An integrator that builds bobbin-handling cells for yarn mills needs a six-axis collaborative robot arm with its stand, camera mount and gripper. The arm takes bobbins with a 36 mm bore, up to 3 kg each, from creels and trays and sets them on machines. Operators walk up to it all shift, so there is no fence. Contact with a person must be noticed wherever on the arm it happens, and the safety case follows ISO 10218-1. If power fails, the loaded arm must stay where it is.

The arm stands on the cell's cabinet and is bolted down from inside it with four M8 on a 220 mm circle. Some trays lie close to the arm's own foot. Two people lift it into place. The air carries lint. Tools must fit ISO 9409-1-50-4-M6. The integrator supplies a twin camera head (0.95 kg, 24 V) that rides beside the gripper. Compressed air is at 6 bar. Operators teach positions by hand at the wrist.

This is a premium product. Safety and running time come before price, but the price must stand comparison in each yearly call for offers.

| Need | Target |
|---|---|
| Reach, shoulder axis to tool face | 1,700 mm |
| Payload at the tool face, tool included | 6 kg |
| Repeatability | ±0.15 mm |
| Speed: base and shoulder / elbow / wrist axes | at least 90 / 130 / 200°/s |
| Joint travel, clear of cabinet, tool and hoses: elbow / other axes | at least ±150° / ±300° |
| Holding without power, full load at full stretch | at least 1.5 times the load |
| Shoulder axis above cabinet | 280 to 350 mm |
| Mass with stand, camera and gripper | at most 50 kg |
| Supply | 48 V DC, 390 W on average |
| Tool supply | two eight-pole M8 sockets, 24 V, 1.3 A each |
| Protection, temperature | IP54, 0 to 40 °C |
| Quantity | 500 a year |

The designer's answer:

## What 6 kg at 1.7 m asks of each joint

The payload alone puts 6 × 9.81 × 1.7 = 100 N m on the shoulder. With the arm's own links I estimate 322 N m at the shoulder, 117 N m at the elbow and 11 N m at the wrist. These figures are to be confirmed by weighing.

The base axis lifts nothing, but it swings and stops the same stretched arm, so it takes the shoulder's joint. The three wrist axes share one size. Three sizes instead of six give 1,000, 500 and 1,500 joint sets a year.

| | J1, J2 | J3 | J4, J5, J6 |
|---|---|---|---|
| Held load, estimate | 322 N m (J2) | 117 N m | 11 N m |
| Motor, rated / peak | 2.8 / 4.5 N m | 1.45 / 2.25 N m | 0.5 / 0.9 N m |
| Strain wave gear | size 40, 160:1 | size 32, 120:1 | size 20, 100:1 |
| Output at 80% efficiency | 358 / 576 N m | 139 / 216 N m | 40 / 72 N m |
| Gear, rated / peak | 382 / 841 N m | 178 / 459 N m | 52 / 107 N m |
| Brake × ratio | 640 N m | 240 N m | 60 N m |
| Speed | 100°/s | 150°/s | 225°/s |

The next smaller of these three joints fails in both places: size 32 is rated at 178 N m against 322, and size 20 at 52 N m against 117.

At 100°/s the shoulder motor turns at 2,667 rpm, or 279 rad/s. Its back EMF is 0.16 × 279 × √(2/3) = 36 V, which leaves room under 48 V.

## Links side by side, so the elbow folds

The links are 845, 734 and 121 mm, together 1,700 mm.

With both links in one plane, a 92 mm tube ending 90 mm from the elbow axis meets a forearm of about 98 mm at roughly 124° of fold. That misses ±150°. So the tube stands 198 mm beside J1, and the elbow steps back by 162 mm. At 165°, with J4 at zero, the centre lines of tube and forearm are still about 128 mm apart, against 46 + 30 mm of radii. The wrist's centre then lies 234 mm from the shoulder axis; trays at the foot are to be checked in the cell's layout.

The J5 housing sits beside the wrist's centre. A straight forearm would leave the wrist axes 148 mm apart. I sweep the forearm sideways by 148 mm instead, and the last three axes meet in one point, which keeps the motion sums simple.

## Upper arm and forearm

The upper arm is a 92 × 3 mm tube, 645 mm long. Under 576 N m it sees 576,000 / 18,100 mm³ = 32 MPa. Stiffness sets its size: the payload lowers the tool by 1.1 mm through the tube's bending. A 60 × 3 mm tube would give 4.1 mm.

The tube is bonded on 40 mm spigots, with six M4 screws at each end.

The forearm curves and changes section, so it is cast, with a 4 mm wall. At its waist, cut square to its slope, the elbow's peak torque gives about 216,000 / 8,000 mm³ = 27 MPa.

The shoulder's cast stub has a wall of 7 to 8 mm, with a 6 mm fillet where it joins the barrel. Fatigue at the tube's screw holes is still to be worked out.

## Noticing a touch

Motor current costs nothing extra, but a fifth of the torque is lost in the gear. At the shoulder that is 322 / 0.8 - 322 = about 80 N m, or 47 N at the tool, which would hide a light touch.

I put a torque sensor in every joint: a disc with six spokes between gear and next link. The link hangs on a crossed roller bearing through the sensor's rim, so the spokes carry torque alone. At the shoulder each spoke is 8 × 13 mm. Rated torque puts 1.6 kN on it: 1,600 × 4.9 / 139 = about 56 MPa in 7075-T6. Two separate measuring channels watch each joint.

A tube bonded to the sensor carries the output angle to a 20-bit ring behind the motor. One step is 0.01 mm at full reach.

## Cables for a full turn, and lint

Power and bus run through the hollow joints. Cable anchors at both ends of each output tube take twist and pull off the plugs, and the harness snakes between them to give slack.

Two 6 mm air hoses cannot lie side by side in the wrist's 9.2 mm bore. They run outside with the camera cables, in a conduit on four strapped holders.

A lip seal closes each joint gap. Each cap sits on 1.2 mm closed-cell foam squeezed to 0.8 mm.

## Stand, tool and teaching keys

The base puts the shoulder axis 152.5 mm above its foot. A riser of 165 mm brings it to 317.5 mm. A taller base casting would do the same, but a sawn extrusion suits another height with one cut. It weighs 5 kg.

The fingers form a split mandrel that grows from 32 to 40 mm, so it fits a 36 mm bore from inside. Its grip on 3 kg is to be tested, and the cabinet's valve must keep it spread if power fails. Camera, bracket and gripper weigh about 2 kg, which leaves 4 kg for the bobbin. Five teaching keys sit on the last cap. Hand guiding to ISO 10218-1 also needs an emergency stop and a three-position enabling switch; both must still be added at the wrist.

## Made pieces at 500 a year

Each housing has its own shape, so each pattern serves 500 castings. Sand casting round a core gives the hollow branch with cheap tooling. Milling from solid would turn most of the block into chips.

| Pieces | Material | Process |
|---|---|---|
| Riser | 6063-T6 | sawn extrusion, faced, tapped |
| Base, six housings, forearm | A356-T6 | sand cast, milled, painted |
| Arm tube | 6061-T6 | sawn drawn tube, drilled |
| Flanges, motor cases, brake seats, encoder carriers | 6061-T6 | turned, drilled or milled |
| Torque sensors | 7075-T6 | turned, milled |
| Motor shafts / output tubes | 303 / 304 stainless | turned and ground / sawn and ground |
| Bearing retainers | 304 stainless | laser cut |
| Caps, collars | PC-ABS | injection moulded |
| Keypad / gaskets | silicone / foam | pressed / die cut |
| Bracket, camera plate / fingers | 6061-T6 / 303 | milled |
| Base cover | 5052-H32 | laser cut |
| Cable anchors / sleeves | acetal / PA6 | laser cut / cut from tube |
| Light ring | acrylic | turned |
| Circuit boards | FR4 | placed and reflowed |

Gears, motors, brakes, bearings, encoders, seals, plugs, gripper and conduit parts are bought. The crossed roller bearings, lip seals, brakes and gear flanges are made to order.

## Building and opening it

1. Close the base, bolt it to the riser, and build J1 and J2 on it.
2. In each joint, fit the sensor first, then the housing with its bearing, the gear, the bench-built motor, the encoder carrier and the drive board.
3. Build J4 and J3 on the forearm, and J6 and J5 on the tool flange.
4. Bond and screw the tube between shoulder and elbow, then screw on the wrist.
5. Thread the cores, click them into their plugs, and close caps and collars.
6. Fit the tool and conduit.

For service, motor and gear come out under the cap while the main bearing still holds the arm. The brake leaves with the motor, so the link must be propped first.

## Check against the brief

| Target | Verdict |
|---|---|
| Reach | met, 1,700 mm |
| Payload | to be tested; on estimated loads, 358 N m for 322 at J2 and 139 for 117 at J3 |
| Repeatability | to be tested |
| Speed | 100 / 150 / 225°/s by design, one axis at a time; loaded runs to be tested |
| Travel | ±165° and ±360° by the bare arm; missed at J2 over the cabinet, where an 845 mm upper arm can't pass under an axis 317.5 mm high |
| Holding without power | 2.0 times at J2, 2.1 at J3, 5 at the wrist, on estimated loads; to be tested |
| Shoulder height | met, 317.5 mm |
| Mass | 44.4 kg by estimate, without cables, hoses and the force sensor under the base; to be weighed with them. Each of two lifters takes over 22 kg |
| Supply | 48 V met; 390 W average to be tested in the real cycle |
| Tool sockets | 1.5 A each by rating; hot running to be tested |
| IP54, 0 to 40 °C | to be tested |
| Contact, ISO 10218-1 | missed for a push whose line crosses or runs parallel to each axis between it and the base, since it gives no torque; the rest to be tested. Before release a two-channel, six-component force sensor, which the model that follows lacks, must go between the base and a shorter riser and pass its contact tests. Its price, its mass within the 5.6 kg left, which cables and hoses share, and the lightest push it notices on the moving arm are still to be settled |
| Teaching by hand | missed until the emergency stop and enabling switch are added at the wrist |
| Quantity | processes chosen for 500 a year |
| Flange, foot | nominal sizes met: four M6 on 50 mm, 63 mm register; four M8 on 220 mm. The flange's fits must go on its drawing |
| Running time | not shown; lives of gears, seals and twisting harness to be worked out for the real cycle |
| Price | not costed; suppliers' offers are needed before release |

Still open:
- The shoulder has only 11% to spare for a long hold at full stretch. If weighing uses that up, J2 needs a stronger motor.
- Travel ends in software, with no hard stops, so its limits must be safety-rated. Over the cabinet, near full fold, and with conduit and tool fitted, the controller must narrow it. By how much is to be worked out and put to the buyer.

Trade-offs I accept:
- The motor supply is planned for 40 A, so the axes never all pull their peak at once.
- The wrist unbolts from the forearm, but the other joints are taken apart in place, under their caps.
- Made-to-order bearings and brakes tie the arm to their suppliers.

design.py (build123d, millimetres) builds the pieces and their assembly, and ends with product, the parts list, where each made piece names the folder of its shop programs. Its other words: bodies: what moves as one, the first standing still; joins: how the copies of a body hold; joints: a tree, each at 0 in the pose drawn; couples: gears, screws, belts and cables; cables: drawn only; order: each copy with the way it comes from, and how far; show: about six seconds of the product at work; stands: false if it is held, hung or bolted down; mounted: what a wall, door or bench holds; yearly: how many are made in a year; spec: the ratings, loads, sizes and flows of such a product; drives: what moves each axis; tools: tool points with their payload; unit: two parts of one bought reducer or screw; tolerances: datums, sizes and fits that matter, by piece. Part 1 of 4:

FILE: design.py
"""Six-axis collaborative arm, 1700 mm reach and 6 kg payload, on its riser, with camera, gripper and conduit."""
import functools
import math
from collections import defaultdict, namedtuple
from types import SimpleNamespace as Sizes

from build123d import *


# ---------------------------------------------------------------- axes
RISER_H, SHOULDER_H, UPPER_ARM, FOREARM, WRIST = 165, 152.5, 845, 734, 121
POSE = {1: 6, 2: -18, 3: 134, 4: 0, 5: 64, 6: 0}
LIMIT = {1: 360, 2: 360, 3: 165, 4: 360, 5: 360, 6: 360}  # of the bare arm; the controller narrows them to suit floor, tool and conduit
GAP = 0.4  # each side of a joint's seam
FIT = 0.03  # off a turned pilot's diameter
LINK_FIT = 0.15  # off a pilot that enters a milled link
GEAR_FIT = 0.01  # least play of a seat that centres a gear or a bearing; a housing's two seats are cut in one set-up
PRESS = 0.01  # interference of a ball bearing's seats
BOND = 0.06  # play of a bonded seat
LEAD = 0.5  # lead-in chamfer
RECESS = 3  # a torque sensor's underside, below the seam

# thread: pitch, clearance hole, cap head, counterbore, key
METRIC = {2: (0.4, 2.4, 3.8, 4.4, 1.5), 2.5: (0.45, 2.9, 4.5, 5, 2), 3: (0.5, 3.4, 5.5, 6, 2.5), 4: (0.7, 4.5, 7, 7.5, 3),
          5: (0.8, 5.5, 8.5, 9.5, 4), 6: (1, 6.6, 10, 11, 5), 8: (1.25, 9, 13, 15, 6)}
SUNK_HEAD = 2.24  # ISO 10642 head, in diameters


# ---------------------------------------------------------------- the three joint sizes; z runs from the seam toward the cap
def joint_size(rear, **given):
    """A joint's sizes, with the heights of its stack."""
    j = Sizes(**vars(rear), **given)
    j.rated, j.peak = (round(nm * j.ratio * EFFICIENCY) for nm in (j.motor_nm, j.motor_peak))
    j.sleeve_d, j.dowel_sunk = j.tube_bore - SLEEVE_PLAY, j.gear_dowel[1] - j.ring_t - 4
    j.web_z = j.main_z + j.main_w
    j.step_z = j.web_z - j.rim_m + 0.5
    j.tube_z = j.web_z - TUBE_SEAT
    j.ring_z = j.web_z + j.web_t
    j.case_z = j.ring_z + j.ring_t
    j.cup_top, j.cam_top = j.case_z - 0.5, j.case_z - 1.5
    j.track_z = j.web_z + PILOT_L
    j.cam_z = j.track_z + j.track_l - TRACK_LEAD - j.shaft_seal_w
    j.front_z = j.web_z + j.gear_l
    j.flange_top = j.front_z + CASE_FLANGE
    j.floor_top = j.front_z + j.ball_w + SHOULDER_T
    j.stator_z = j.floor_top - 1
    j.seat_z = j.stator_z + j.stator_l + 1
    j.case_top = j.seat_z + SEAT_SPIGOT
    j.brake_z = j.case_top + PILOT_L
    j.rear_z = j.brake_z - SEAT_FLOOR - SPRING_ROOM - j.ball_w
    j.brake_top = j.brake_z + j.brake_h
    j.code_z = j.brake_top + CODE_T + 2 * READ_GAP
    j.carrier_z = j.brake_top + CARRIER_POST
    j.carrier_top = j.carrier_z + CARRIER_T
    j.board_z = j.carrier_top + BOARD_POST
    j.case_d, j.seat_d, j.skirt_bore = j.stator_d + 6, j.stator_d + 1, j.brake_d + 1
    j.seal_d, j.journal_d = j.land_d + 8, j.shaft_d + PRESS / 2
    return j


EFFICIENCY = 0.8  # of a strain wave gear
SEAT_SPIGOT, SEAT_FLOOR, PILOT_L, CASE_FLANGE, CASE_LIP, CASE_SLOT, WINDING_ROOM, TUBE_SEAT, DOWEL_PLAY = 6, 2.5, 3, 4, 2, 6, 3.5, 10, 0.2
SHOULDER_T, RETAINER_T, RETAINER_M, RETAINER_RIM, RETAINER_NIP = 2.5, 2, 2.5, 4, 0.15  # the motor's front bearing stands proud of its seat, and is clamped
TRACK_LEAD, TRACK_TAPER, TUBE_PLAY = 1.5, 0.6, 0.02  # lead-in of the shaft seal's hardened track; play off the output tube's diameter
SEAL_W, HUB_SEAL_W, LAND_TOP, LIP_PRESS = 4, 7, 4.5, 0.4
SPRING_ROOM, SPRING_FREE, SPRING_WAVES = 1.5, 3, 3  # wave spring behind the motor's rear bearing
SLEEVE_WALL, SLEEVE_PLAY, SLEEVE_Z, CODE_HUB, CODE_HUB_H = 0.5, 0.3, -RECESS - 7, 4, 3.5  # cable sleeve, hub of the output encoder ring
CARRIER_POST, BOARD_POST, ANCHOR_POST, CARRIER_T, SKIRT_T, SKIRT_SLOT, BOARD_T, FOIL_T = 10, 5, 12, 5, 2, 8, 1.6, 0.2
BRAKE_GRIP, BOARD_SLOT = 9, 12  # a brake's body under its screw heads; the stretch of a drive board's middle hole
CODE_T, HEAD_W, READ_GAP, HEAD_PITCH, FLAT, TUBE_FLAT, TUBE_FLAT_W, STEADY_W = 2.5, 8, 0.5, 10, 0.6, 0.25, 4, 4  # encoder ring, read head, flats, the tube's bearing
SPOKES, SENSOR_BOARD_D, SENSOR_BOARD_BORE, RING_N = 6, 46, 20, 12
ANCHOR_PITCH, ANCHOR_W, ANCHOR_T, ANCHOR_ANGLE, ANCHOR_GRIP = 28, 10, 2, -40, 0.2  # strain relief at both ends of each output tube
HARNESS_D, LEAD_D, SENSOR_LANE, KEY_LANE = {"Large": 6.5, "Small": 4.8, "Tool": 3}, 2, (-1.8, -2.7), (1.8, -2.7)
CLOSE_UP, LOOP_R = 1.3, 25  # in a sleeve, harness and leads touch this far off the axis; radius of the key lead's service loop
THROUGH = {1: "Large", 2: "Large", 3: "Small", 4: "Small", 5: "Small", 6: "Tool"}  # the harness in each joint
BOARD_ANGLE, POST_ANGLE, BRAKE_ANGLE, SEAT_SCREW_ANGLE, GEAR_DOWEL_ANGLE = 90, 0, 60, 30, 7.5
MOTOR_SLOT_ANGLE, BRIDGE_ANGLE, BRAKE_LEAD_ANGLE, HEAD_ANGLE, SENSOR_LEAD_ANGLE = 180, 50, 263, 298, 228
WIDE = Sizes(kind="large", ball="6805", shaft_d=25, ball_d=37, ball_w=7, race_d=28.8, rotor_bore=30, tube_d=20, tube_bore=17, code_d=39, spring_t=0.5,
             abut_d=34, retainer_pcd=46, track_d=25, track_l=30, shaft_seal_d=32, shaft_seal_w=4, steady="6704", steady_d=27, brake_d=72, post_pcd=64,
             board_d=100, board_pcd=64, socket_r=43, plug_r=34, pad=(14, 36), pad_at=(21, -3), leg_pitch=12.6, sway=3.5, waves=3)
SLIM = Sizes(kind="small", ball="6803", shaft_d=17, ball_d=26, ball_w=5, race_d=19.9, rotor_bore=20, tube_d=12, tube_bore=10.5, code_d=28, spring_t=0.3,
             abut_d=23, retainer_pcd=35, track_d=15, track_l=16, shaft_seal_d=21, shaft_seal_w=3, steady="6701", steady_d=18, brake_d=49, post_pcd=41,
             board_d=78, board_pcd=45, socket_r=33, plug_r=26, pad=(10, 26), pad_at=(15, -3), leg_pitch=9.2, sway=1.7, waves=4)
# The gears are long-cup component sets of sizes 40, 32 and 20: web_t from the cup's face to the rigid ring, ring_t, and gear_l over all
LARGE = joint_size(WIDE, name="Shoulder", gear=40, ratio=160, speed=100, motor_nm=2.8, motor_peak=4.5, nm_per_amp=0.16, motor_lead_d=5, brake_nm=4, brake_h=19,
                   sensor_d=112, land_d=136, main_z=10, rim_d=108, rim_bore=85, rim_pcd=97, rim_m=6, rim_n=12, hub_d=65, hub_pcd=50, hub_m=8, hub_n=10, spoke_w=8,
                   dowel_d=5, dowel_l=24, main_d=140, main_w=20, roller_pcd=114, main_pcd=130, main_m=5, pilot_d=108, gear_dowel=(4, 28),
                   ring_d=135, ring_pcd=120, ring_m=6, web_t=34, ring_t=17, gear_l=53, cup_d=102, cup_bore=32, cup_floor=7, cam_w=16,
                   stator_d=100, stator_l=32, rotor_d=67, winding_w=16)
MEDIUM = joint_size(WIDE, name="Elbow", gear=32, ratio=120, speed=150, motor_nm=1.45, motor_peak=2.25, nm_per_amp=0.14, motor_lead_d=4, brake_nm=2, brake_h=13,
                    sensor_d=92, land_d=110, main_z=9, rim_d=88, rim_bore=68, rim_pcd=78, rim_m=5, rim_n=12, hub_d=50, hub_pcd=38, hub_m=6, hub_n=10, spoke_w=6,
                    dowel_d=4, dowel_l=20, main_d=114, main_w=15, roller_pcd=94, main_pcd=106, main_m=4, pilot_d=88, gear_dowel=(4, 28),
                    ring_d=110, ring_pcd=100, ring_m=4, web_t=28, ring_t=14, gear_l=44, cup_d=82, cup_bore=26, cup_floor=5, cam_w=13,
                    stator_d=84, stator_l=22, rotor_d=56, winding_w=12)
SMALL = joint_size(SLIM, name="Wrist", gear=20, ratio=100, speed=225, motor_nm=0.5, motor_peak=0.9, nm_per_amp=0.11, motor_lead_d=3, brake_nm=0.6, brake_h=13,
                   sensor_d=72, land_d=80, main_z=8, rim_d=65, rim_bore=50, rim_pcd=58, rim_m=4, rim_n=8, hub_d=35, hub_pcd=25, hub_m=5, hub_n=8, spoke_w=4,
                   dowel_d=3, dowel_l=18, main_d=86, main_w=12, roller_pcd=69, main_pcd=80, main_m=3, pilot_d=66, gear_dowel=(3, 18),
                   ring_d=80, ring_pcd=73, ring_m=3, web_t=21.5, ring_t=7.5, gear_l=33.5, cup_d=50, cup_bore=16, cup_floor=4, cam_w=8,
                   stator_d=50, stator_l=22, rotor_d=32, winding_w=8)
DRIVE_BOARD = {"Shoulder": "Large drive board", "Elbow": "Elbow drive board", "Wrist": "Small drive board"}

# ---------------------------------------------------------------- housings, caps and collars; x runs along the branch
WALL, COVER_WALL, SEAM_SLANT, SEAM_GAP = 4, 2.5, 24, 0.8
GASKET_T = 1.2  # closed-cell foam, squeezed by a third in the seam
SLOPE = math.tan(math.radians(SEAM_SLANT))
CAP_SCREW_ANGLES, CAP_SCREW_DROP, TAB_W, TAB_T, TAB_PLAY = (66, 125, 235, 294), 8, 9, 3, 0.1
TONGUE_W = 0.22  # half width of the tongue down a cap's back, in barrel radii
# cap rows: height, radius on crown and tongue, radius on the flanks, share of the seam's slant
SHOULDER_CAP = ((0, 77, 77, 1), (4, 76.9, 76.9, 1), (11, 76.1, 75.6, 0.95), (24, 73, 71, 0.8), (40, 66, 62.5, 0.5), (54, 57.5, 53, 0.22), (60, 53, 50.5, 0.12), (67, 46, 45.5, 0.03), (71, 37, 37, 0))
ELBOW_CAP = ((0, 66, 66, 1), (4, 65.9, 65.9, 1), (10, 65.2, 64.7, 0.95), (21, 62.5, 60.5, 0.8), (35, 57, 53, 0.5), (46, 50, 44.5, 0.22), (51, 46, 42.5, 0.12), (57, 40, 39, 0.03), (61, 32, 32, 0))
WRIST_CAP = ((0, 52.5, 52.5, 1), (4, 52.4, 52.4, 1), (9, 52, 51.6, 0.95), (19, 50, 48.5, 0.8), (30, 46.5, 44, 0.5), (39, 42.5, 39.5, 0.22), (44, 40, 38.5, 0.12), (51, 36.5, 36, 0.03), (54, 31, 31, 0))
KEYPAD_CAP = ((0, 52.5, 52.5, 1), (5, 52.4, 52.4, 1), (13, 52, 51.6, 0.95), (28, 50, 48.5, 0.8), (46, 46, 43.5, 0.5), (60, 42, 36, 0.22), (66, 39, 32.5, 0.12), (74, 33, 29.5, 0.03), (78, 25, 24, 0))
# branch rows: x, half width, half height, fullness
HOUSING = {
    1: Sizes(joint=LARGE, r=77, neck=75, belly=60, branch=95.5, reach=104, seam=148, cap=SHOULDER_CAP,
             rows=((22, 72, 66, 2.5), (27, 76, 72, 2.5), (60, 76, 74, 2.2), (104, 75, 75, 2))),
    2: Sizes(joint=LARGE, r=77, neck=75, belly=90, branch=94, reach=102, seam=146, cap=SHOULDER_CAP,
             rows=((28, 71, 68, 3), (34, 76, 73, 3), (70, 75, 73, 2.4), (110, 70.5, 70.5, 2), (118, 68.5, 68.5, 2), (134, 56, 56, 2), (139, 50, 50, 2))),
    3: Sizes(joint=MEDIUM, r=66, neck=64, belly=60, branch=80, reach=82, seam=120, cap=ELBOW_CAP,
             rows=((21, 62, 61, 3), (27, 68, 66, 3), (60, 68, 66, 2.4), (90, 64, 64, 2), (97, 63, 63, 2), (109, 55, 55, 2), (113, 50, 50, 2))),
    4: Sizes(joint=SMALL, r=52.5, neck=50, belly=50, branch=73, reach=82, seam=110, cap=WRIST_CAP,
             rows=((10, 50, 34, 2.8), (14, 54, 38, 2.8), (30, 56, 46, 2.5), (52, 59.5, 56.5, 2.2), (68, 62.5, 62, 2), (82, 64, 64, 2))),
    5: Sizes(joint=SMALL, r=52.5, neck=50, belly=50, branch=72, reach=66, seam=112, cap=WRIST_CAP,
             rows=((18, 48, 44, 2.8), (22, 51.5, 48, 2.8), (45, 50.5, 50, 2.3), (66, 47, 47, 2))),
    6: Sizes(joint=SMALL, r=52.5, neck=46, belly=44, branch=60, reach=76, seam=92, cap=KEYPAD_CAP,
             rows=((18, 48, 38, 2.7), (22, 51.5, 43, 2.7), (48, 51, 49, 2.2), (76, 50, 50, 2)))}
NEXT_JOINT = {1: LARGE, 4: MEDIUM, 6: SMALL}  # whose torque sensor is screwed to that housing's branch
KEYS, KEY_D, KEY_BOARD_D, KEY_SCREW_PITCH, KEY_MAT_W, KEY_MAT_T = ((0, 0), (9, 9), (-9, 9), (-9, -9), (9, -9)), 8, 48, 40, 33, 1

# ---------------------------------------------------------------- upper arm and forearm
TUBE_D, TUBE_WALL = 92, 3
FLANGE_D, FLANGE_T, FLANGE_PCD, FLANGE_N, FLANGE_BORE, STUB_BORE, SPIGOT_L = 118, 8, 105, 12, 76, 90, 40
SPIGOT_D, SPIGOT_FILLET = TUBE_D - 2 * TUBE_WALL - 0.2, 2  # the spigot's root carries the arm's whole moment; a chamfer in the tube clears its fillet
STUB_ROOT, STUB_TAPER = {2: (126, 6), 3: (FLANGE_D, 3)}, 14  # diameter and fillet where a stub meets its barrel
TUBE_SCREW_AT, TUBE_SCREW_N, COLLAR_SCREW_Y = 11, 6, 6.5
COLLAR_PAD_W = {2: 5.2, 3: 7.8}  # the tall pads at the shoulder stay thin, or they would sink
TUBE_START = HOUSING[2].reach + FLANGE_T
TUBE_L = UPPER_ARM - TUBE_START - HOUSING[3].reach - FLANGE_T
SHOULDER_OFFSET = HOUSING[1].reach + HOUSING[2].branch
ELBOW_OFFSET = HOUSING[4].reach + HOUSING[3].branch
WRIST_OFFSET = HOUSING[6].reach + HOUSING[5].branch
FOREARM_ROOT, FOREARM_END = HOUSING[4].branch, FOREARM - HOUSING[5].reach
# forearm rows: distance from the elbow, sweep to the side, half width, half height
FOREARM_ROWS = ((FOREARM_ROOT + GAP, 0, 50, 50), (100, 0, 49, 49), (140, 4, 44, 44.5), (190, 16, 37, 38), (280, 44, 31, 31.5), (400, 86, 29.5, 28.5),
                (520, 126, 29.5, 29), (585, 143, 30.5, 30.5), (625, WRIST_OFFSET, 34, 34), (650, WRIST_OFFSET, 41.5, 41.5), (FOREARM_END, WRIST_OFFSET, 47, 47))
CUFF_PCD, CUFF_T, CUFF_SEAT, CUFF_PILOT, CUFF_BORE = 74, 7, 18, 60, 52
NOTCH_D = 2.5  # the roll axis' zero mark, half on each side of its seam
CUFF_ANGLES = range(70, 291, 44)  # no screw where the sweep bars the key

# ---------------------------------------------------------------- riser and base
FOOT_W, FOOT_CORNER, FOOT_T, FOOT_RISE, FOOT_WAIST, FOOT_PCD, FOOT_PIN_R = 182, 14, 12, 22, 5, 220, 92
RISER_BORE = 166
FLOOR_D, FLOOR_T, FLOOR_PCD, FLOOR_RECESS = 163, 2.5, 152, 3.6  # the cover under the base
BASE_H = SHOULDER_H - HOUSING[1].branch
INLET_Z, INLET_X, INLET_W, INLET_H, INLET_PITCH, INLET_BORE = 27, 88, 42, 30, 30, 21  # cut-out of a size 3A bulkhead housing

# ---------------------------------------------------------------- tool flange: ISO 9409-1-50-4-M6; z from the J6 seam, as in the joint
TOOL_PCD, TOOL_REGISTER, TOOL_RECESS, TOOL_PIN, TOOL_BOSS = 50, 63, 31.5, 6, 7
TOOL_D, TOOL_FACE = 2 * HOUSING[6].neck, HOUSING[6].branch - WRIST
LIGHT_TOP, LIGHT_H, LIGHT_BORE = -5.5, 5, 87
TOOL_BORE, TOOL_FLOOR, TOOL_SCREW_PCD, TOOL_SCREW_SINK, TOOL_BOARD_D, TOOL_BOARD_PCD = 70, -44, 79, 8.3, 68, 59
STRIP_BORE, STRIP_W, STRIP_T, CORD_D, GLAND_DEEP, GLAND_WIDE = 84.4, 3, 1, 1.5, 1.15, 2.1  # lamp strip; O-ring and its groove
TOOL_SOCKET_Z, TOOL_SOCKET_ANGLES, TOOL_SOCKET_PITCH = -36, (48, 138), 1  # IEC 61076-2-104, M8 x 1
BRACKET_T, BRACKET_W, BRACKET_REACH = 11, 66, 78
CAMERA_L, CAMERA_W, CAMERA_H, CAMERA_DROP, CAMERA_PLATE_T, LENS_D, LENS_PITCH = 157, 80, 103, 59, 10, 64, 78
GRIPPER_D, GRIPPER_H, GRIPPER_PCD, JAW_W, JAW_H, JAW_STROKE, JAW_SCREWS = 64, 43, 54, 12, 12, 4, (20, 28)
FINGER_W, FINGER_T, FINGER_REACH, MANDREL_D, MANDREL_L = 16, 13, 34, 32, 16

# ---------------------------------------------------------------- conduit kit, size 29
CONDUIT_D, STRAP_W, STRAP_T, HOLDER_H = 34.5, 16, 4, 30
TUBE_HOLDERS = ((218, 154, 0), (695, 168, 47))  # along the link, round it, swivel
FOREARM_HOLDERS = ((275, 301, -40), (565, 168, -16))
END_SLEEVE_D, END_SLEEVE_L, HOSE_D, CAMERA_CABLE_D, SWITCH_LEAD_D, LIGHT_LEAD_D, TIE_D = 40, 18, 6, 6.5, 3.5, 3, 1.3
# the two bundles past the conduit's mouth: place across the bundle and diameter of each hose or lead
BUNDLES = {"Hose": (((-3.1, 0), HOSE_D), ((3.1, 0), HOSE_D), ((0, 3.8), SWITCH_LEAD_D)),
           "Cable": (((3.4, 0), CAMERA_CABLE_D), ((-3.4, 0), CAMERA_CABLE_D), ((-1.5, -4.4), LIGHT_LEAD_D), ((1.5, -4.4), LIGHT_LEAD_D))}


# ================================================================ helpers
UP, DOWN = (Align.CENTER, Align.CENTER, Align.MIN), (Align.CENTER, Align.CENTER, Align.MAX)
FLIP, ABOUT = Rot(180, 0, 0), Rot(0, 0, 180)
# places look out of the work; kind: drill, tap or ream; head: counterbore (d, depth) or countersink (d, None); above: metal over the place; fine: pitch
Holes = namedtuple("Holes", "places d depth kind through head above fine", defaults=("drill", True, None, 0, None))


def polar(r, angle, z=0):
    return (r * math.cos(math.radians(angle)), r * math.sin(math.radians(angle)), z)


def circle_of(pcd, count, z=0, start=None):
    """Places on a bolt circle, astride the x axis unless a start angle is given."""
    start = 180 / count if start is None else start
    return [Pos(polar(pcd / 2, start + k * 360 / count, z)) for k in range(count)]


def radial(r, angle, z):
    """A place on a barrel that looks outward."""
    return Rot(0, 0, angle) * Pos(r, 0, z) * Rot(0, 90, 0)


def on(frame, places):
    return [frame * p for p in places]


def chamfered(points):
    """A closed outline (r, z) in which a third number breaks that corner."""
    out = []
    for before, (r, z, *size), after in zip(points[-1:] + points[:-1], points, points[1:] + points[:1]):
        for other in (before, after) if size else ():
            share = size[0] / math.dist((r, z), other[:2])
            out.append((r + (other[0] - r) * share, z + (other[1] - z) * share))
        out += [] if size else [(r, z)]
    return out


def profile(points):
    """The half section of a round piece."""
    with BuildSketch(Plane.XZ) as half:
        with BuildLine():
            Polyline(chamfered(points), close=True)
        make_face()
    return half.sketch


def band(bore, outside, z0, z1):
    return profile([(bore / 2, z0), (outside / 2, z0), (outside / 2, z1), (bore / 2, z1)])


def drill(*patterns):
    """Cuts hole patterns into the piece being built. A blind thread is drilled three pitches deeper."""
    for h in patterns:
        r, top = h.d / 2, h.above + 0.2
        mouth = [(r, top)]
        if h.head:
            wide, deep = h.head[0] / 2, h.head[1]
            cone = [(wide, top), (wide, 0)] if h.above > h.d else [(wide + top, top)]
            mouth = [*cone, (r, r - wide)] if deep is None else [(wide, top), (wide, -deep), (r, -deep)]
        end = [(r, -h.depth), (0, -h.depth)]
        if h.kind == "tap" and not h.through:
            pitch = METRIC[h.d][0]
            end = [(r, -h.depth), (r - pitch / 2, -h.depth), (r - pitch / 2, -h.depth - 3 * pitch), (0, -h.depth - 3 * pitch - 0.6 * (r - pitch / 2))]
        cutter = Solid.revolve(Face(Wire.make_polygon([(x, 0, z) for x, z in [(0, top), *mouth, *end]])), 360, Axis.Z)
        add([place * cutter for place in h.places], mode=Mode.SUBTRACT)


def clearance(places, m, depth, sink=None, above=0):
    """Through holes for cap screws, counterbored by sink."""
    return Holes(places, METRIC[m][1], depth, head=None if sink is None else (METRIC[m][3], sink), above=above)


def countersunk(places, m, depth, under=0, above=0):
    return Holes(places, METRIC[m][1], depth, head=(SUNK_HEAD * m + 2 * under, None), above=above)


def even(rows, count, lead):
    """Rows at even steps of their first numbers, on curves that never overshoot the given ones."""
    steps = [math.dist(a[:lead], b[:lead]) for a, b in zip(rows, rows[1:])]
    rates = [[(v - u) / h for u, v in zip(a, b)] for a, b, h in zip(rows, rows[1:], steps)]
    slopes = [rates[0], *([2 * p * q / (p + q) if p * q > 0 else 0 for p, q in zip(a, b)] for a, b in zip(rates, rates[1:])), rates[-1]]
    out = []
    for i in range(count):
        s, k = i * sum(steps) / (count - 1), 0
        while k < len(steps) - 1 and s > steps[k]:
            s, k = s - steps[k], k + 1
        t, h = s / steps[k], steps[k]
        out.append([(1 + 2 * t) * (1 - t) ** 2 * a + t * (1 - t) ** 2 * h * p + t * t * (3 - 2 * t) * b + t * t * (t - 1) * h * q
                    for a, b, p, q in zip(rows[k], rows[k + 1], slopes[k], slopes[k + 1])])
    return out


def loop(points):
    return Wire([Edge.make_spline(points, periodic=True, parameters=list(range(len(points) + 1)))])


def oval(a, b, n=2, count=24):
    """A closed section, a along x and b along y; n is 2 for an ellipse and more for a fuller shape."""
    ways = [polar(1, k * 360 / count) for k in range(count)]
    return loop([Vector(w) * (abs(w[0] / a) ** n + abs(w[1] / b) ** n) ** (-1 / n) for w in ways])


# ================================================================ skin
def branch_face(h, x):
    """The frame on a housing's branch, x from its axis, looking outward."""
    return Pos(x, 0, h.branch) * Rot(0, 90, 0)


def seam_plane(h, lift=0):
    return Plane((0, 0, h.seam + lift), x_dir=(1, 0, SLOPE), z_dir=(-SLOPE, 0, 1))


def barrel(h, grow=0):
    """The half section of a housing's barrel, which swells from its neck."""
    top = h.seam + h.r
    with BuildSketch(Plane.XZ) as half:
        with BuildLine():
            Polyline((h.r + grow, h.belly), (h.r + grow, top), (0, top), (0, GAP), (h.neck + grow, GAP))
            TangentArc((h.r + grow, h.belly), (h.neck + grow, GAP), tangent=(0, -1))
        make_face()
    return half.sketch


def saddle(h, wall=0, end=None):
    """The body of a branch or collar, or with wall the room in it, which stops at end."""
    first, last = h.rows[0][0], h.rows[-1][0]
    rows = [(x + wall * (last - x) / (last - first), a - wall, b - wall, n) for x, a, b, n in even(h.rows, 26, 3)]
    body = Solid.make_loft([branch_face(h, x) * oval(b, a, n) for x, a, b, n in rows])
    return body if end is None else body.split(Plane.YZ.offset(end), Keep.BOTTOM)


def cap_body(h, wall=0):
    """A cap's body on its slanted rim, with crown and tongue, or with wall the room in it."""
    height, sections = h.cap[-1][0], []
    for z, crown, flank, slant in even(h.cap, 22, 2):
        points = []
        for angle in range(0, 360, 6):
            x, y, _ = polar(flank, angle)
            edge = min(max(0.5 + (TONGUE_W * h.r * (1 + (z / height) ** 3) - math.hypot(y, max(x, 0))) / (0.2 * h.r), 0), 1)
            x, y, _ = polar(flank + (crown - flank) * edge * edge * (3 - 2 * edge) - wall, angle)
            points.append((x, y, z - wall * z / height - (1 - z / height) * bool(wall) / 2 + SLOPE * slant * x))
        sections.append(loop(points))
    return Solid.make_loft(sections)


def forearm_body(wall=0):
    """The swept forearm, or with wall the room in it, which stays slim inside the cuff."""
    rows = even(FOREARM_ROWS, 41, 1)
    if wall:
        rows = [(z, y, *(min(r - wall, CUFF_BORE / 2) if y > WRIST_OFFSET / 2 else r - wall for r in (a, b))) for z, y, a, b in rows]
    return Solid.make_loft([Pos(0, y, z) * Rot(0, 0, 90) * oval(a, b, count=16) for z, y, a, b in rows])


# ================================================================ holes that two pieces share
def rim_places(j, z):
    return circle_of(j.rim_pcd, j.rim_n, z)


def ring_places(j, z):
    return circle_of(j.ring_pcd, RING_N, z)


def main_places(j, z):
    """The screws of a main bearing's outer ring, which go in from the seam's side."""
    return on(FLIP, circle_of(j.main_pcd, RING_N, -z, 0))


def gear_dowel_place(j, z):
    return Pos(polar(j.ring_pcd / 2, GEAR_DOWEL_ANGLE, z))


def anchor_screws(z=0):
    return circle_of(ANCHOR_PITCH, 2, z, 0)


FLANGE_DOWEL, TOOL_DOWEL = Pos(0, FLANGE_PCD / 2, 0), Pos(0, TOOL_SCREW_PCD / 2, LIGHT_TOP)


def cuff_places(z=0):
    return [Pos(polar(CUFF_PCD / 2, a, z)) for a in CUFF_ANGLES]


def dowel_place(j):
    return Pos(0, j.rim_pcd / 2, -RECESS)


def seat_depth(j):
    """From the seam to the back of the flange that carries a torque sensor."""
    return RECESS + 2 * j.rim_m


def sensor_seat(j):
    """The pilot recess and the opening under a torque sensor"""
    return profile([(0, 1), (j.sensor_d / 2 + LEAD, 1), (j.sensor_d / 2 + LEAD, -GAP), (j.sensor_d / 2, -GAP - LEAD), (j.sensor_d / 2, -RECESS),
                    (j.rim_bore / 2, -RECESS), (j.rim_bore / 2, -seat_depth(j) - 0.5), (0, -seat_depth(j) - 0.5)])


def clocked(seat, turn=0):
    """A torque sensor's frame on its seat: the joint's two cable anchors are in line at the middle of its range."""
    return seat * Rot(0, 0, ANCHOR_ANGLE + turn)


def seat_holes(j, frame):
    return [Holes(on(frame, rim_places(j, -RECESS)), j.rim_m, 2 * j.rim_m + 0.5, "tap"), Holes([frame * dowel_place(j)], j.dowel_d, 2 * j.rim_m + 0.5, "ream")]


# ================================================================ riser and base
def riser_outline():
    corner = FOOT_W / 2 - FOOT_CORNER
    outside = [tuple(Vector(polar(corner * math.sqrt(2), 45 + 90 * k)) + Vector(polar(FOOT_CORNER, 90 * k + a)))[:2] for k in range(4) for a in range(0, 91, 6)]
    return outside, [polar(RISER_BORE / 2, a)[:2] for a in range(0, 360, 3)]


def riser_holes():
    return [Holes(circle_of(FOOT_PCD, 4, RISER_H), 8, 22, "tap", False), Holes(circle_of(2 * FOOT_PIN_R, 2, RISER_H, 45), 5, 6, "ream", False),
            Holes(on(FLIP, circle_of(FOOT_PCD, 4)), 8, 22, "tap", False)]  # bolts from inside the cabinet


def make_riser():
    with BuildPart() as riser:
        with BuildSketch():
            RectangleRounded(FOOT_W, FOOT_W, FOOT_CORNER)
            Circle(RISER_BORE / 2, mode=Mode.SUBTRACT)
        extrude(amount=RISER_H)
        drill(*riser_holes())
    return riser.part


INLET = Pos(INLET_X, 0, INLET_Z) * Rot(0, 90, 0)
BASE_SEAT = clocked(Pos(0, 0, BASE_H), 90)


def floor_screws(z=0):
    return circle_of(FLOOR_PCD, 6, z)


def base_holes():
    return [clearance(circle_of(FOOT_PCD, 4, FOOT_T - 2), 8, FOOT_T - 2, 0, FOOT_RISE - FOOT_T), *seat_holes(LARGE, BASE_SEAT),
            Holes(on(FLIP, circle_of(2 * FOOT_PIN_R, 1, 0, -45)), 5, 7, "ream", False), Holes(on(FLIP, circle_of(2 * FOOT_PIN_R, 1, 0, 135)), 5.2, 7, "pocket", False),
            Holes(on(FLIP, floor_screws(-FLOOR_RECESS)), 3, 8, "tap", False), Holes([INLET], INLET_BORE, 24), Holes(on(INLET, circle_of(INLET_PITCH, 2)), 3, 7, "tap", False)]


def base_room():
    neck, under, bore = HOUSING[1].neck, BASE_H - seat_depth(LARGE), LARGE.rim_bore / 2
    return [(0, -3), (neck - 5, -3), (neck - 7, under, 2), (bore - 1.5, under), (bore - 3, BASE_H + 20), (0, BASE_H + 20)]


def base_casting(stock=0):
    """The base as it leaves the sand, with stock on its three cut faces."""
    neck = HOUSING[1].neck
    with BuildPart() as base:
        for z, grow in ((-2, 0), (FOOT_RISE, -0.8)):
            half, flat = FOOT_W / 2 + grow, FOOT_W / 2 - FOOT_CORNER
            with BuildSketch(Plane.XY.offset(z)):
                with BuildLine():
                    for turn in range(0, 360, 90):
                        a, waist, b, c = (Vector(p).rotate(Axis.Z, turn) for p in ((half, -flat), (half - FOOT_WAIST, 0), (half, flat), (flat, half)))
                        ThreePointArc(a, waist, b)
                        RadiusArc(b, c, -(FOOT_CORNER + grow))
                make_face()
        loft()
        revolve(profile([(0, -stock), (FOOT_W * 0.7, -stock), (FOOT_W * 0.7, FOOT_T), (neck + 4, FOOT_RISE - 1), (0, FOOT_RISE - 1)]), Axis.Z, mode=Mode.INTERSECT)
        revolve(profile([(0, 1), (neck + 4, 1), (neck + 4, FOOT_RISE - 1), (neck + 0.3, FOOT_RISE + 2), (neck - 0.4, BASE_H - GAP),
                         *([(neck - 0.5, BASE_H - GAP + stock)] if stock else []), (0, BASE_H - GAP + stock)]), Axis.Z)
        for z, grow in ((-stock, 1), (INLET_Z + INLET_H / 2, 0)):
            with BuildSketch(Plane.XY.offset(z)):
                Rectangle(INLET_X + stock * (1 + grow) / 2, INLET_W + 2 * grow, align=(Align.MIN, Align.CENTER))
        loft()
        revolve(profile(base_room()), Axis.Z, mode=Mode.SUBTRACT)
    return base.part


def make_base():
    with BuildPart() as base:
        add(base_casting())
        revolve(Pos(0, 0, BASE_H) * sensor_seat(LARGE), Axis.Z, mode=Mode.SUBTRACT)
        Cylinder((FLOOR_D + 1) / 2, FLOOR_RECESS, align=UP, mode=Mode.SUBTRACT)
        drill(*base_holes())
    return base.part


def base_cover_holes():
    return [countersunk(floor_screws(FLOOR_T), 3, FLOOR_T)]


def make_base_cover():
    with BuildPart() as cover:
        Cylinder(FLOOR_D / 2, FLOOR_T, align=UP)
        drill(*base_cover_holes())
    return cover.part


def make_base_gasket():
    with BuildPart() as gasket:
        with BuildSketch():
            Circle(FLOOR_D / 2)
            Circle(FLOOR_PCD - FLOOR_D / 2, mode=Mode.SUBTRACT)
            with Locations(floor_screws()):
                Circle(METRIC[3][1] / 2, mode=Mode.SUBTRACT)
        extrude(amount=GASKET_T)
    return gasket.part


# ================================================================ housings
def cap_screw_places(h, r):
    return [radial(r, a, h.seam + SLOPE * polar(h.r, a)[0] - CAP_SCREW_DROP) for a in CAP_SCREW_ANGLES]


def branch_seat(n):
    """The frame of the joint that is screwed to this housing's branch."""
    return branch_face(HOUSING[n], HOUSING[n].reach)


def branch_end(n):
    """The x of a branch's face and of its flange's back, and the bore through it."""
    h = HOUSING[n]
    if n in NEXT_JOINT:
        return h.reach - GAP, h.reach - seat_depth(NEXT_JOINT[n]), NEXT_JOINT[n].rim_bore
    return (h.reach, h.reach - CUFF_T, CUFF_PILOT) if n == 5 else (h.reach, h.reach - 11, STUB_BORE)


def housing_body(n):
    """Barrel and branch."""
    h, face = HOUSING[n], branch_end(n)[0]
    with BuildPart() as body:
        revolve(barrel(h).rotate(Axis.Z, 180 * (n in STUB_ROOT)), Axis.Z)
        if n in STUB_ROOT:
            root, blend = STUB_ROOT[n]
            revolve(branch_face(h, 0) * profile([(0, 0), (root / 2, 0), (root / 2, face - STUB_TAPER), (FLANGE_D / 2, face), (0, face)]), Axis(branch_face(h, 0)))
            fillet(body.edges().filter_by(GeomType.BSPLINE), blend)
        else:
            add(saddle(h, end=face if n in NEXT_JOINT else None))
    return body.part


def branch_room(n):
    """The hollow of a branch; the barrel's wall stays round the gear"""
    h, (face, back, _) = HOUSING[n], branch_end(n)
    room = branch_face(h, 0) * Solid.make_cylinder(FLANGE_D / 2 - WALL, back) if n in (2, 3) else saddle(h, WALL, back)
    return room - Solid.make_cylinder(h.r - 1, h.joint.ring_z + 4).rotate(Axis.Z, 180)


def housing_bore(h):
    """Seal seat, bearing seat, web and the room above it"""
    j, inside, seat = h.joint, h.r - WALL, (h.joint.main_d + GEAR_FIT) / 2
    return [(0, 0), (j.seal_d / 2 + LEAD + GAP, 0), (j.seal_d / 2, GAP + LEAD), (j.seal_d / 2, GAP + SEAL_W), (seat, GAP + SEAL_W, LEAD),
            (seat, j.web_z), (j.pilot_d / 2, j.web_z), (j.pilot_d / 2, j.ring_z), (j.main_d / 2, j.ring_z), (j.main_d / 2, j.ring_z + 2), (inside, j.ring_z + 2, 1.5),
            (inside, h.seam + h.r + 1), (0, h.seam + h.r + 1)]


def housing_holes(n):
    h, j = HOUSING[n], HOUSING[n].joint
    holes = [countersunk(cap_screw_places(h, h.r), 3, WALL + 0.5, 0.3), Holes(ring_places(j, j.ring_z), j.ring_m, 3 * j.ring_m + 1, "tap", False),
             Holes([ABOUT * gear_dowel_place(j, j.ring_z)], j.gear_dowel[0], j.dowel_sunk, "ream", False), Holes(main_places(j, j.web_z), j.main_m, 3 * j.main_m, "tap", False)]
    if n in NEXT_JOINT:
        return holes + seat_holes(NEXT_JOINT[n], clocked(branch_seat(n)))
    if n == 5:
        return holes + [Holes(on(branch_seat(n), cuff_places()), 4, 9, "tap")]
    return holes + [Holes(on(branch_seat(n), circle_of(FLANGE_PCD, FLANGE_N)), 6, 13, "tap", False), Holes([branch_seat(n) * FLANGE_DOWEL], 5, 6, "ream", False)]


def make_housing(n):
    h, (face, back, bore) = HOUSING[n], branch_end(n)
    with BuildPart() as housing:
        add(housing_body(n))
        add(branch_room(n), mode=Mode.SUBTRACT)
        revolve(profile(housing_bore(h)), Axis.Z, mode=Mode.SUBTRACT)
        split(bisect_by=seam_plane(h), keep=Keep.BOTTOM)
        mouth = sensor_seat(NEXT_JOINT[n]) if n in NEXT_JOINT else profile([(0, 0), (bore / 2 + LEAD, 0), (bore / 2, -LEAD), (bore / 2, back - face - 0.5), (0, back - face - 0.5)])
        revolve(branch_seat(n) * mouth, Axis((0, 0, h.branch), (1, 0, 0)), mode=Mode.SUBTRACT)
        drill(*housing_holes(n))
        if n == 4:
            with Locations((-h.neck, 0)):
                Cylinder(NOTCH_D / 2, NOTCH_D, mode=Mode.SUBTRACT)
    return housing.part


# ================================================================ caps, gaskets, keypad and collars
def cap_lift(h):
    """The height of a cap's rim over the joint's seam, on its gasket."""
    return h.seam + SEAM_GAP * math.hypot(1, SLOPE)


def cap_tabs(h):
    """Four drafted tabs reach from inside the cap down into the housing, and spring to suit its cast bore"""
    tabs, outer, skin = [], h.r - WALL - TAB_PLAY, cap_body(h, COVER_WALL / 2)
    crop = Solid.make_box(3 * h.r, 3 * h.r, 2 * h.r, Plane(seam_plane(h, 1 - h.seam).location * Pos(-1.5 * h.r, -1.5 * h.r))) - skin
    for angle in CAP_SCREW_ANGLES:
        rim = SLOPE * polar(h.r, angle)[0]
        low, high = rim - CAP_SCREW_DROP - 6, rim + 36
        ends = [(z, r, outer - TAB_T - (z - low) / 90, TAB_W / 2 + (z - low) / 90) for z, r in ((low, outer - 0.4), (high, outer + 0.1))]
        tabs.append(Rot(0, 0, angle) * Solid.make_loft([Wire.make_polygon([(a, -w, z), (r, -w, z), (r, w, z), (a, w, z)]) for z, r, a, w in ends], True) - crop)
    return tabs


def cap_holes(h):
    return [Holes(on(Pos(0, 0, -cap_lift(h)), cap_screw_places(h, h.r - WALL)), 4, TAB_T + 1)]


def make_cap(n):
    h = HOUSING[n]
    with BuildPart() as cap:
        add(cap_body(h))
        add(cap_body(h, COVER_WALL), mode=Mode.SUBTRACT)
        add(cap_tabs(h))
        drill(*cap_holes(h))
    return cap.part


KEY_CEILING = KEYPAD_CAP[-1][0] - COVER_WALL
KEY_BOSS_H, SWITCH_H, KEY_PLAY, KEY_FRAME_W, KEY_BEAD_H = 5, 1.5, 0.2, 2, 0.7
KEY_PEGS, KEY_PEG_D = [Pos(side * (KEY_MAT_W - KEY_FRAME_W) / 2, side * 5) for side in (1, -1)], 1.6  # they locate the mat on its board


def key_screws(z=0):
    return circle_of(KEY_SCREW_PITCH, 4, z, 0)


def key_bosses():
    boss = Solid.make_cone(2.6, 2.8, KEY_BOSS_H + 1) - Solid.make_cone(0.9, 0.8, KEY_BOSS_H + 0.5)
    return [p * boss for p in key_screws(KEY_CEILING - KEY_BOSS_H)]


def key_windows():
    return [Pos(x, y, KEY_CEILING) * Solid.make_cone(KEY_D / 2 + 0.2, KEY_D / 2 + 0.4, COVER_WALL + 1) for x, y in KEYS]


def make_keypad_cap():
    h = HOUSING[6]
    with BuildPart() as cap:
        add(cap_body(h))
        add(cap_body(h, COVER_WALL), mode=Mode.SUBTRACT)
        add(cap_tabs(h) + key_bosses())
        add(key_windows(), mode=Mode.SUBTRACT)  # teaching keys
        drill(*cap_holes(h))
    return cap.part


def make_keypad():
    """A silicone mat with five keys, each with a stem down to its switch. The key board squeezes its closed frame and bead against the cap"""
    with BuildPart() as keypad:
        with BuildSketch():
            RectangleRounded(KEY_MAT_W, KEY_MAT_W, 7.5)
        extrude(amount=-KEY_MAT_T)
        for inset, high in ((0, -KEY_BOSS_H), (0.4, KEY_BEAD_H)):
            with BuildSketch():
                for edge, mode in ((inset, Mode.ADD), (KEY_FRAME_W - inset, Mode.SUBTRACT)):
                    RectangleRounded(KEY_MAT_W - 2 * edge, KEY_MAT_W - 2 * edge, 7.5 - edge, mode=mode)
            extrude(amount=high)
        with Locations(*KEYS):
            Cone(KEY_D / 2, KEY_D / 2 - 0.2, COVER_WALL + 0.8, align=UP)
            Cone(2, 2.4, KEY_BOSS_H - SWITCH_H - KEY_PLAY, align=DOWN)
        with Locations(on(Pos(0, 0, -KEY_BOSS_H), KEY_PEGS)):
            Cone(KEY_PEG_D / 2 - 0.05, KEY_PEG_D / 2, BOARD_T, align=DOWN)
    return keypad.part


def make_gasket(n):
    h, stretch = HOUSING[n], math.hypot(1, SLOPE)
    with BuildPart() as gasket:
        with BuildSketch():
            Ellipse((h.r - 0.2) * stretch, h.r - 0.2)
            Ellipse((h.r - WALL + 0.5) * stretch, h.r - WALL + 0.5, mode=Mode.SUBTRACT)
        extrude(amount=GASKET_T)
    return gasket.part


def collar_screw_places(n, side):
    h, r = HOUSING[n], HOUSING[n].rows[3][2] + 0.4
    return [Pos(h.reach + FLANGE_T / 2, side * COLLAR_SCREW_Y, h.branch) * turn * Pos(0, 0, r) for turn in (Rot(0, 0, 0), FLIP)]


def collar_holes(n, side):
    return [countersunk(collar_screw_places(n, side), 3, HOUSING[n].rows[3][2] - FLANGE_D / 2 + 1, 0.4, 1)]


def collar_room(n):
    """The room in a collar, less the pads that bear on the tube flange's rim"""
    h, half = HOUSING[n], COLLAR_PAD_W[n] / 2
    pads = [Pos(h.reach + FLANGE_T / 2, 0, h.branch) * turn * Solid.make_loft([Wire.make_polygon([(-w, y, r), (w, y, r), (w, y, 80), (-w, y, 80)])
            for y, w, r in ((-9, half, FLANGE_D / 2), (0, half - 0.1, FLANGE_D / 2 + 0.1), (9, half, FLANGE_D / 2))], True) for turn in (Rot(0, 0, 0), FLIP)]
    webs = [Pos(h.reach + FLANGE_T / 2, 0, h.branch) * turn * Solid.make_loft([Wire.make_polygon([(-w, s * y, r), (w, s * y, r), (w, s * y, 80), (-w, s * y, 80)])
            for y, w, r in ((9, half, FLANGE_D / 2), (50, half + 0.4, FLANGE_D / 2 - 0.6))], True) for turn in (Rot(0, 0, 0), FLIP) for s in (1, -1)]
    return saddle(h, COVER_WALL).cut(*pads, *webs)


@functools.cache
def collar(n):
    with BuildPart() as whole:
        add(saddle(HOUSING[n], end=HOUSING[n].rows[-1][0] - 0.3))
        add(collar_room(n), mode=Mode.SUBTRACT)
        revolve(barrel(HOUSING[n], SEAM_GAP).rotate(Axis.Z, 180), Axis.Z, mode=Mode.SUBTRACT)
    return whole.part


def make_collar(n, side):
    with BuildPart() as half:
        add(collar(n))
        split(bisect_by=Plane((0, 0.1 * side, 0), z_dir=(0, side, 0)))
        drill(*collar_holes(n, side))
    return half.part


# ================================================================ upper arm and forearm
def tube_screw_places(r, z):
    return [radial(r, 30 + k * 360 / TUBE_SCREW_N, z) for k in range(TUBE_SCREW_N)]


def tube_flange_profile():
    spigot, top = SPIGOT_D / 2, FLANGE_T + SPIGOT_L
    return [(FLANGE_BORE / 2, -3, LEAD), ((STUB_BORE - LINK_FIT) / 2, -3, LEAD), ((STUB_BORE - LINK_FIT) / 2, 0), (FLANGE_D / 2, 0, LEAD), (FLANGE_D / 2, FLANGE_T, LEAD),
            (spigot, FLANGE_T), (spigot, top, 1), (FLANGE_BORE / 2, top, LEAD)]


def tube_flange_holes():
    rim = [Rot(0, 0, a) * Pos(FLANGE_D / 2, y, FLANGE_T / 2) * Rot(0, 90, 0) for a in (0, 180) for y in (COLLAR_SCREW_Y, -COLLAR_SCREW_Y)]
    return [clearance(circle_of(FLANGE_PCD, FLANGE_N, FLANGE_T), 6, FLANGE_T), Holes([FLANGE_DOWEL * Pos(0, 0, FLANGE_T)], 5, FLANGE_T, "ream"), Holes(rim, 3, 7, "tap", False),
            Holes(tube_screw_places(TUBE_D / 2 - TUBE_WALL, FLANGE_T + TUBE_SCREW_AT), 4, 6, "tap")]


def make_tube_flange():
    with BuildPart() as flange:
        revolve(profile(tube_flange_profile()), Axis.Z)
        fillet(flange.edges().filter_by(GeomType.CIRCLE).filter_by_position(Axis.Z, FLANGE_T - 0.1, FLANGE_T + 0.1).sort_by(SortBy.RADIUS)[0], SPIGOT_FILLET)
        drill(*tube_flange_holes())
    return flange.part


def arm_tube_holes():
    return [countersunk(tube_screw_places(TUBE_D / 2, TUBE_SCREW_AT) + tube_screw_places(TUBE_D / 2, TUBE_L - TUBE_SCREW_AT), 4, TUBE_WALL + 1, 0.2)]


def arm_tube_profile():
    bore = TUBE_D / 2 - TUBE_WALL
    return [(bore, 0, SPIGOT_FILLET), (TUBE_D / 2, 0), (TUBE_D / 2, TUBE_L), (bore, TUBE_L, SPIGOT_FILLET)]


def make_arm_tube():
    with BuildPart() as tube:
        revolve(profile(arm_tube_profile()), Axis.Z)
        drill(*arm_tube_holes())
    return tube.part


ROOT = Pos(0, 0, FOREARM_ROOT) * Rot(0, 0, 90) * FLIP
ROOT_SEAT = clocked(ROOT, 180)
CUFF = Pos(0, WRIST_OFFSET, FOREARM_END)


def forearm_holes():
    return [*seat_holes(SMALL, ROOT_SEAT), countersunk(on(CUFF * Rot(0, 0, -90) * FLIP, cuff_places(CUFF_SEAT)), 4, CUFF_SEAT, 0.02, 40)]


def forearm_room():
    return forearm_body(WALL).split(Plane.XY.offset(FOREARM_ROOT + seat_depth(SMALL)), Keep.TOP).split(Plane.XY.offset(FOREARM_END - 2), Keep.BOTTOM)


def make_forearm():
    with BuildPart() as forearm:
        add(forearm_body())
        revolve(CUFF * profile([(0, -1), ((CUFF_PILOT - LINK_FIT) / 2, -1), ((CUFF_PILOT - LINK_FIT) / 2, 3, LEAD), (0, 3)]), Axis(CUFF))  # pilot
        add(forearm_room(), mode=Mode.SUBTRACT)
        revolve(CUFF * band(0, CUFF_BORE + 2, -4, 4), Axis(CUFF), mode=Mode.SUBTRACT)
        revolve(ROOT * sensor_seat(SMALL), Axis.Z, mode=Mode.SUBTRACT)
        drill(*forearm_holes())
        with Locations(ROOT * Pos(-HOUSING[4].neck, 0)):
            Cylinder(NOTCH_D / 2, NOTCH_D, mode=Mode.SUBTRACT)
    return forearm.part

# ================================================================ made pieces of a joint, most at their height in the stack, retainer, anchor and boards from z = 0
def torque_sensor_profile(j):
    """The rim is clamped between the link and the main bearing's inner ring, which takes all weight and tilt.
    The hub stands free through that ring and carries the gear's cup, so the spokes see torque alone."""
    pilot, land, rim, spigot, seat = (j.sensor_d - LINK_FIT) / 2, j.land_d / 2, (j.rim_d - GEAR_FIT) / 2, (j.cup_bore - GEAR_FIT) / 2, (j.tube_d + BOND) / 2
    top = j.web_z + PILOT_L
    return [(j.tube_bore / 2, -RECESS, LEAD), (pilot, -RECESS, LEAD), (pilot, 0), (land, 0), (land, LAND_TOP, LEAD), (rim, LAND_TOP), (rim, j.main_z, 0.3),
            (j.hub_d / 2, j.main_z), (j.hub_d / 2, j.web_z, LEAD), (spigot, j.web_z), (spigot, top, 0.3), (seat, top, LEAD), (seat, j.tube_z), (j.tube_bore / 2, j.tube_z)]


def sensor_windows(j):
    with BuildSketch() as windows:
        Circle(j.rim_bore / 2)
        Circle(j.hub_d / 2 + 0.5, mode=Mode.SUBTRACT)
        with PolarLocations(j.rim_bore / 2, SPOKES):
            Rectangle(j.rim_bore, j.spoke_w, mode=Mode.SUBTRACT)
        fillet(windows.vertices(), 3 if j is SMALL else 3.5)
    return windows.sketch


def torque_sensor_holes(j):
    return [clearance(on(FLIP, rim_places(j, RECESS)), j.rim_m, j.main_z + RECESS), Holes(circle_of(j.hub_pcd, j.hub_n, j.web_z), j.hub_m, 2 * j.hub_m + 1, "tap", False),
            Holes([dowel_place(j) * FLIP], j.dowel_d + DOWEL_PLAY, j.main_z + RECESS), Holes(on(FLIP, anchor_screws(RECESS)), 3, 6, "tap", False)]


def make_torque_sensor(j):
    with BuildPart() as sensor:
        revolve(profile(torque_sensor_profile(j)), Axis.Z)
        extrude(sensor_windows(j), j.main_z, both=True, mode=Mode.SUBTRACT)
        drill(*torque_sensor_holes(j))
    return sensor.part


def set_screw_z(j):
    return j.code_z + CODE_T + CODE_HUB_H / 2


def make_output_tube(j):
    """Ground all along, for its seat, the seal's track, the encoder ring and its bearing; a flat takes the ring's set screw."""
    bore, r, top = j.tube_bore / 2, (j.tube_d - TUBE_PLAY) / 2, j.carrier_top
    with BuildPart() as tube:
        revolve(profile([(bore, j.tube_z), (r, j.tube_z), (r, top, 0.3), (bore, top)]), Axis.Z)
        with Locations((-j.tube_d / 2, 0, set_screw_z(j))):
            Box(2 * TUBE_FLAT, j.tube_d, TUBE_FLAT_W, mode=Mode.SUBTRACT)
    return tube.part


def make_cable_sleeve(j):
    """It lines the output tube and stands past both its ends, so the twisting harness meets no metal edge."""
    with BuildPart() as sleeve:
        revolve(band(j.sleeve_d - 2 * SLEEVE_WALL, j.sleeve_d, SLEEVE_Z, j.board_z + 3), Axis.Z)
    return sleeve.part


def motor_case_profile(j):
    """Its lip centres it on the gear's rigid ring. The front bearing goes in from the gear's side, against a shoulder that takes the cam's thrust toward the cap."""
    low, pilot, lip, recess, seat = j.case_z - PILOT_L, (j.ring_d + GEAR_FIT) / 2, j.ring_d / 2 + CASE_LIP, j.cup_d / 2 + 2, (j.ball_d - PRESS) / 2
    under, shoulder = j.front_z + RETAINER_NIP, j.front_z + j.ball_w
    return [(pilot, low, 0.3), (lip, low, 0.3), (lip, j.flange_top, 0.3), (j.case_d / 2, j.flange_top), (j.case_d / 2, j.case_top, 0.3),
            (j.seat_d / 2, j.case_top, LEAD), (j.seat_d / 2, j.seat_z), (j.stator_d / 2, j.seat_z), (j.stator_d / 2, j.floor_top), (j.abut_d / 2, j.floor_top, 0.3),
            (j.abut_d / 2, shoulder), (seat, shoulder), (seat, under, LEAD), (recess, under), (recess, j.case_z), (pilot, j.case_z)]


def retainer_places(s, z):
    """The screws of a bearing retainer, which go in from the gear's side."""
    return on(FLIP, circle_of(s.retainer_pcd, 4, -z))


def seat_screw_places(j, r):
    return [radial(r, SEAT_SCREW_ANGLE + 120 * k, j.seat_z + SEAT_SPIGOT / 2) for k in range(3)]


def motor_lead_z(j):
    return j.seat_z - j.motor_lead_d / 2 - 1


def winding_groove(j):
    """The two diameters of the groove that takes a stator's end windings."""
    return j.stator_d - 4 - 2 * j.winding_w, j.stator_d - 4


def motor_case_holes(j):
    flange = j.flange_top - j.case_z
    return [clearance(on(FLIP, ring_places(j, -j.case_z)), j.ring_m, flange), Holes([gear_dowel_place(j, j.case_z) * FLIP], j.gear_dowel[0] + DOWEL_PLAY, flange),
            Holes(retainer_places(j, j.front_z + RETAINER_NIP), RETAINER_M, j.floor_top - j.front_z, "tap"), clearance(seat_screw_places(j, j.case_d / 2), 3, 3)]


def make_motor_case(j):
    with BuildPart() as case:
        revolve(profile(motor_case_profile(j)), Axis.Z)
        revolve(band(*winding_groove(j), j.floor_top - WINDING_ROOM, j.floor_top), Axis.Z, mode=Mode.SUBTRACT)
        with Locations(Rot(0, 0, MOTOR_SLOT_ANGLE) * Pos(j.stator_d / 2, 0, motor_lead_z(j) - CASE_SLOT / 2)):
            Box(10, CASE_SLOT, j.stator_l, align=UP, mode=Mode.SUBTRACT)  # open, so that the motor lead goes in with its plug on
        drill(*motor_case_holes(j))
    return case.part


def bearing_retainer_holes(s):
    return [countersunk(on(FLIP, retainer_places(s, -RETAINER_T)), RETAINER_M, RETAINER_T)]


def make_bearing_retainer(s):
    """It clamps the front bearing's outer ring to the case's shoulder, hot or cold, and so locates the motor shaft both ways."""
    with BuildPart() as retainer:
        with BuildSketch():
            Circle(s.retainer_pcd / 2 + RETAINER_RIM)
            Circle(s.abut_d / 2, mode=Mode.SUBTRACT)
        extrude(amount=RETAINER_T)
        drill(*bearing_retainer_holes(s))
    return retainer.part


def shaft_ends(j):
    """The shaft's two ends, and where its flats stop under the cam and the brake disc."""
    return j.track_z + j.track_l + 1, j.cam_top + 0.5, j.brake_z + 2, j.code_z - READ_GAP


def motor_shaft_profile(j):
    (low, _, _, top), bore, r, race, seat = shaft_ends(j), j.tube_d / 2 + 0.5, j.journal_d / 2, j.shaft_d / 2 + 1.2, (j.rotor_bore - BOND) / 2
    shoulder, collar = j.front_z + j.ball_w, j.abut_d / 2 - 0.5
    return [(bore, low), (r, low, 0.3), (r, shoulder), (race, shoulder), (race, shoulder + 1), (collar, shoulder + 1), (collar, j.stator_z + 2),
            (seat, j.stator_z + 2), (seat, j.rear_z - 1), (race, j.rear_z), (r, j.rear_z), (r, top, 0.3), (bore, top)]


def make_motor_shaft(j):
    low, cam, disc, top = shaft_ends(j)
    with BuildPart() as shaft:
        revolve(profile(motor_shaft_profile(j)), Axis.Z)
        for z0, z1 in ((low, cam), (disc, top)):
            with Locations((0, 0, z0)), PolarLocations(j.shaft_d / 2, 2):
                Box(2 * FLAT, j.shaft_d, z1 - z0, align=UP, mode=Mode.SUBTRACT)
    return shaft.part


def brake_seat_profile(j):
    """The rear bearing slides in its pocket, under a wave spring; the pilot on top centres the encoder carrier."""
    spigot, pilot, pocket, seat = (j.seat_d - FIT) / 2, (j.skirt_bore - FIT) / 2, j.brake_z - SEAT_FLOOR, (j.ball_d + GEAR_FIT) / 2
    boss = [(seat + 4, j.rear_z, 0.3), (seat + 4, j.seat_z)] if j.rear_z < j.seat_z else []
    return [(seat, j.rear_z, LEAD), *boss, (spigot, j.seat_z, 0.2), (spigot, j.case_top), (pilot, j.case_top), (pilot, j.brake_z, 0.3),
            (j.ball_d / 2 - 2, j.brake_z, 0.3), (j.ball_d / 2 - 2, pocket), (seat, pocket)]


def brake_seat_holes(j):
    return [Holes(circle_of(j.post_pcd, 3, j.brake_z, BRAKE_ANGLE), 3, SEAT_SPIGOT + PILOT_L, "tap"), Holes(seat_screw_places(j, j.seat_d / 2), 3, 6.5, "tap", False)]


def make_brake_seat(j):
    with BuildPart() as seat:
        revolve(profile(brake_seat_profile(j)), Axis.Z)
        drill(*brake_seat_holes(j))
    return seat.part


def head_screws(s, z):
    return [Pos(s.code_d / 2 + READ_GAP + HEAD_W / 2, y, z) for y in (HEAD_PITCH / 2, -HEAD_PITCH / 2)]


def encoder_carrier_profile(j):
    bore, low, seat = j.skirt_bore / 2, j.case_top + 0.4, (j.steady_d - PRESS) / 2
    return [(bore, low, 0.3), (bore + SKIRT_T, low, 0.3), (bore + SKIRT_T, j.carrier_top, 0.3), (seat - 1, j.carrier_top), (seat - 1, j.carrier_z + STEADY_W),
            (seat, j.carrier_z + STEADY_W), (seat, j.carrier_z, 0.3), (bore, j.carrier_z)]


def encoder_carrier_holes(j):
    return [countersunk(circle_of(j.post_pcd, 3, j.carrier_top, POST_ANGLE), 3, CARRIER_T, 0.2), Holes(circle_of(j.board_pcd, 3, j.carrier_top, BOARD_ANGLE), 3, CARRIER_T, "tap"),
            clearance(on(Rot(0, 0, HEAD_ANGLE), head_screws(j, j.carrier_top)), 2, CARRIER_T, 2.2)]


def make_encoder_carrier(j):
    """A cup over brake and encoder rings. It centres the output tube's bearing, and leads the bridge's heat past the brake to motor case and housing."""
    with BuildPart() as carrier:
        revolve(profile(encoder_carrier_profile(j)), Axis.Z)
        with Locations([Rot(0, 0, a) * Pos(j.skirt_bore / 2, 0, j.carrier_z - 2) for a in (HEAD_ANGLE, BRAKE_LEAD_ANGLE)]):
            Box(10, SKIRT_SLOT, 2 * j.brake_h + CARRIER_POST, align=DOWN, mode=Mode.SUBTRACT)  # open ways for the finished leads
        drill(*encoder_carrier_holes(j))
    return carrier.part


def harness_lane(size):
    return (0, HARNESS_D[size] / 2 - 0.4)
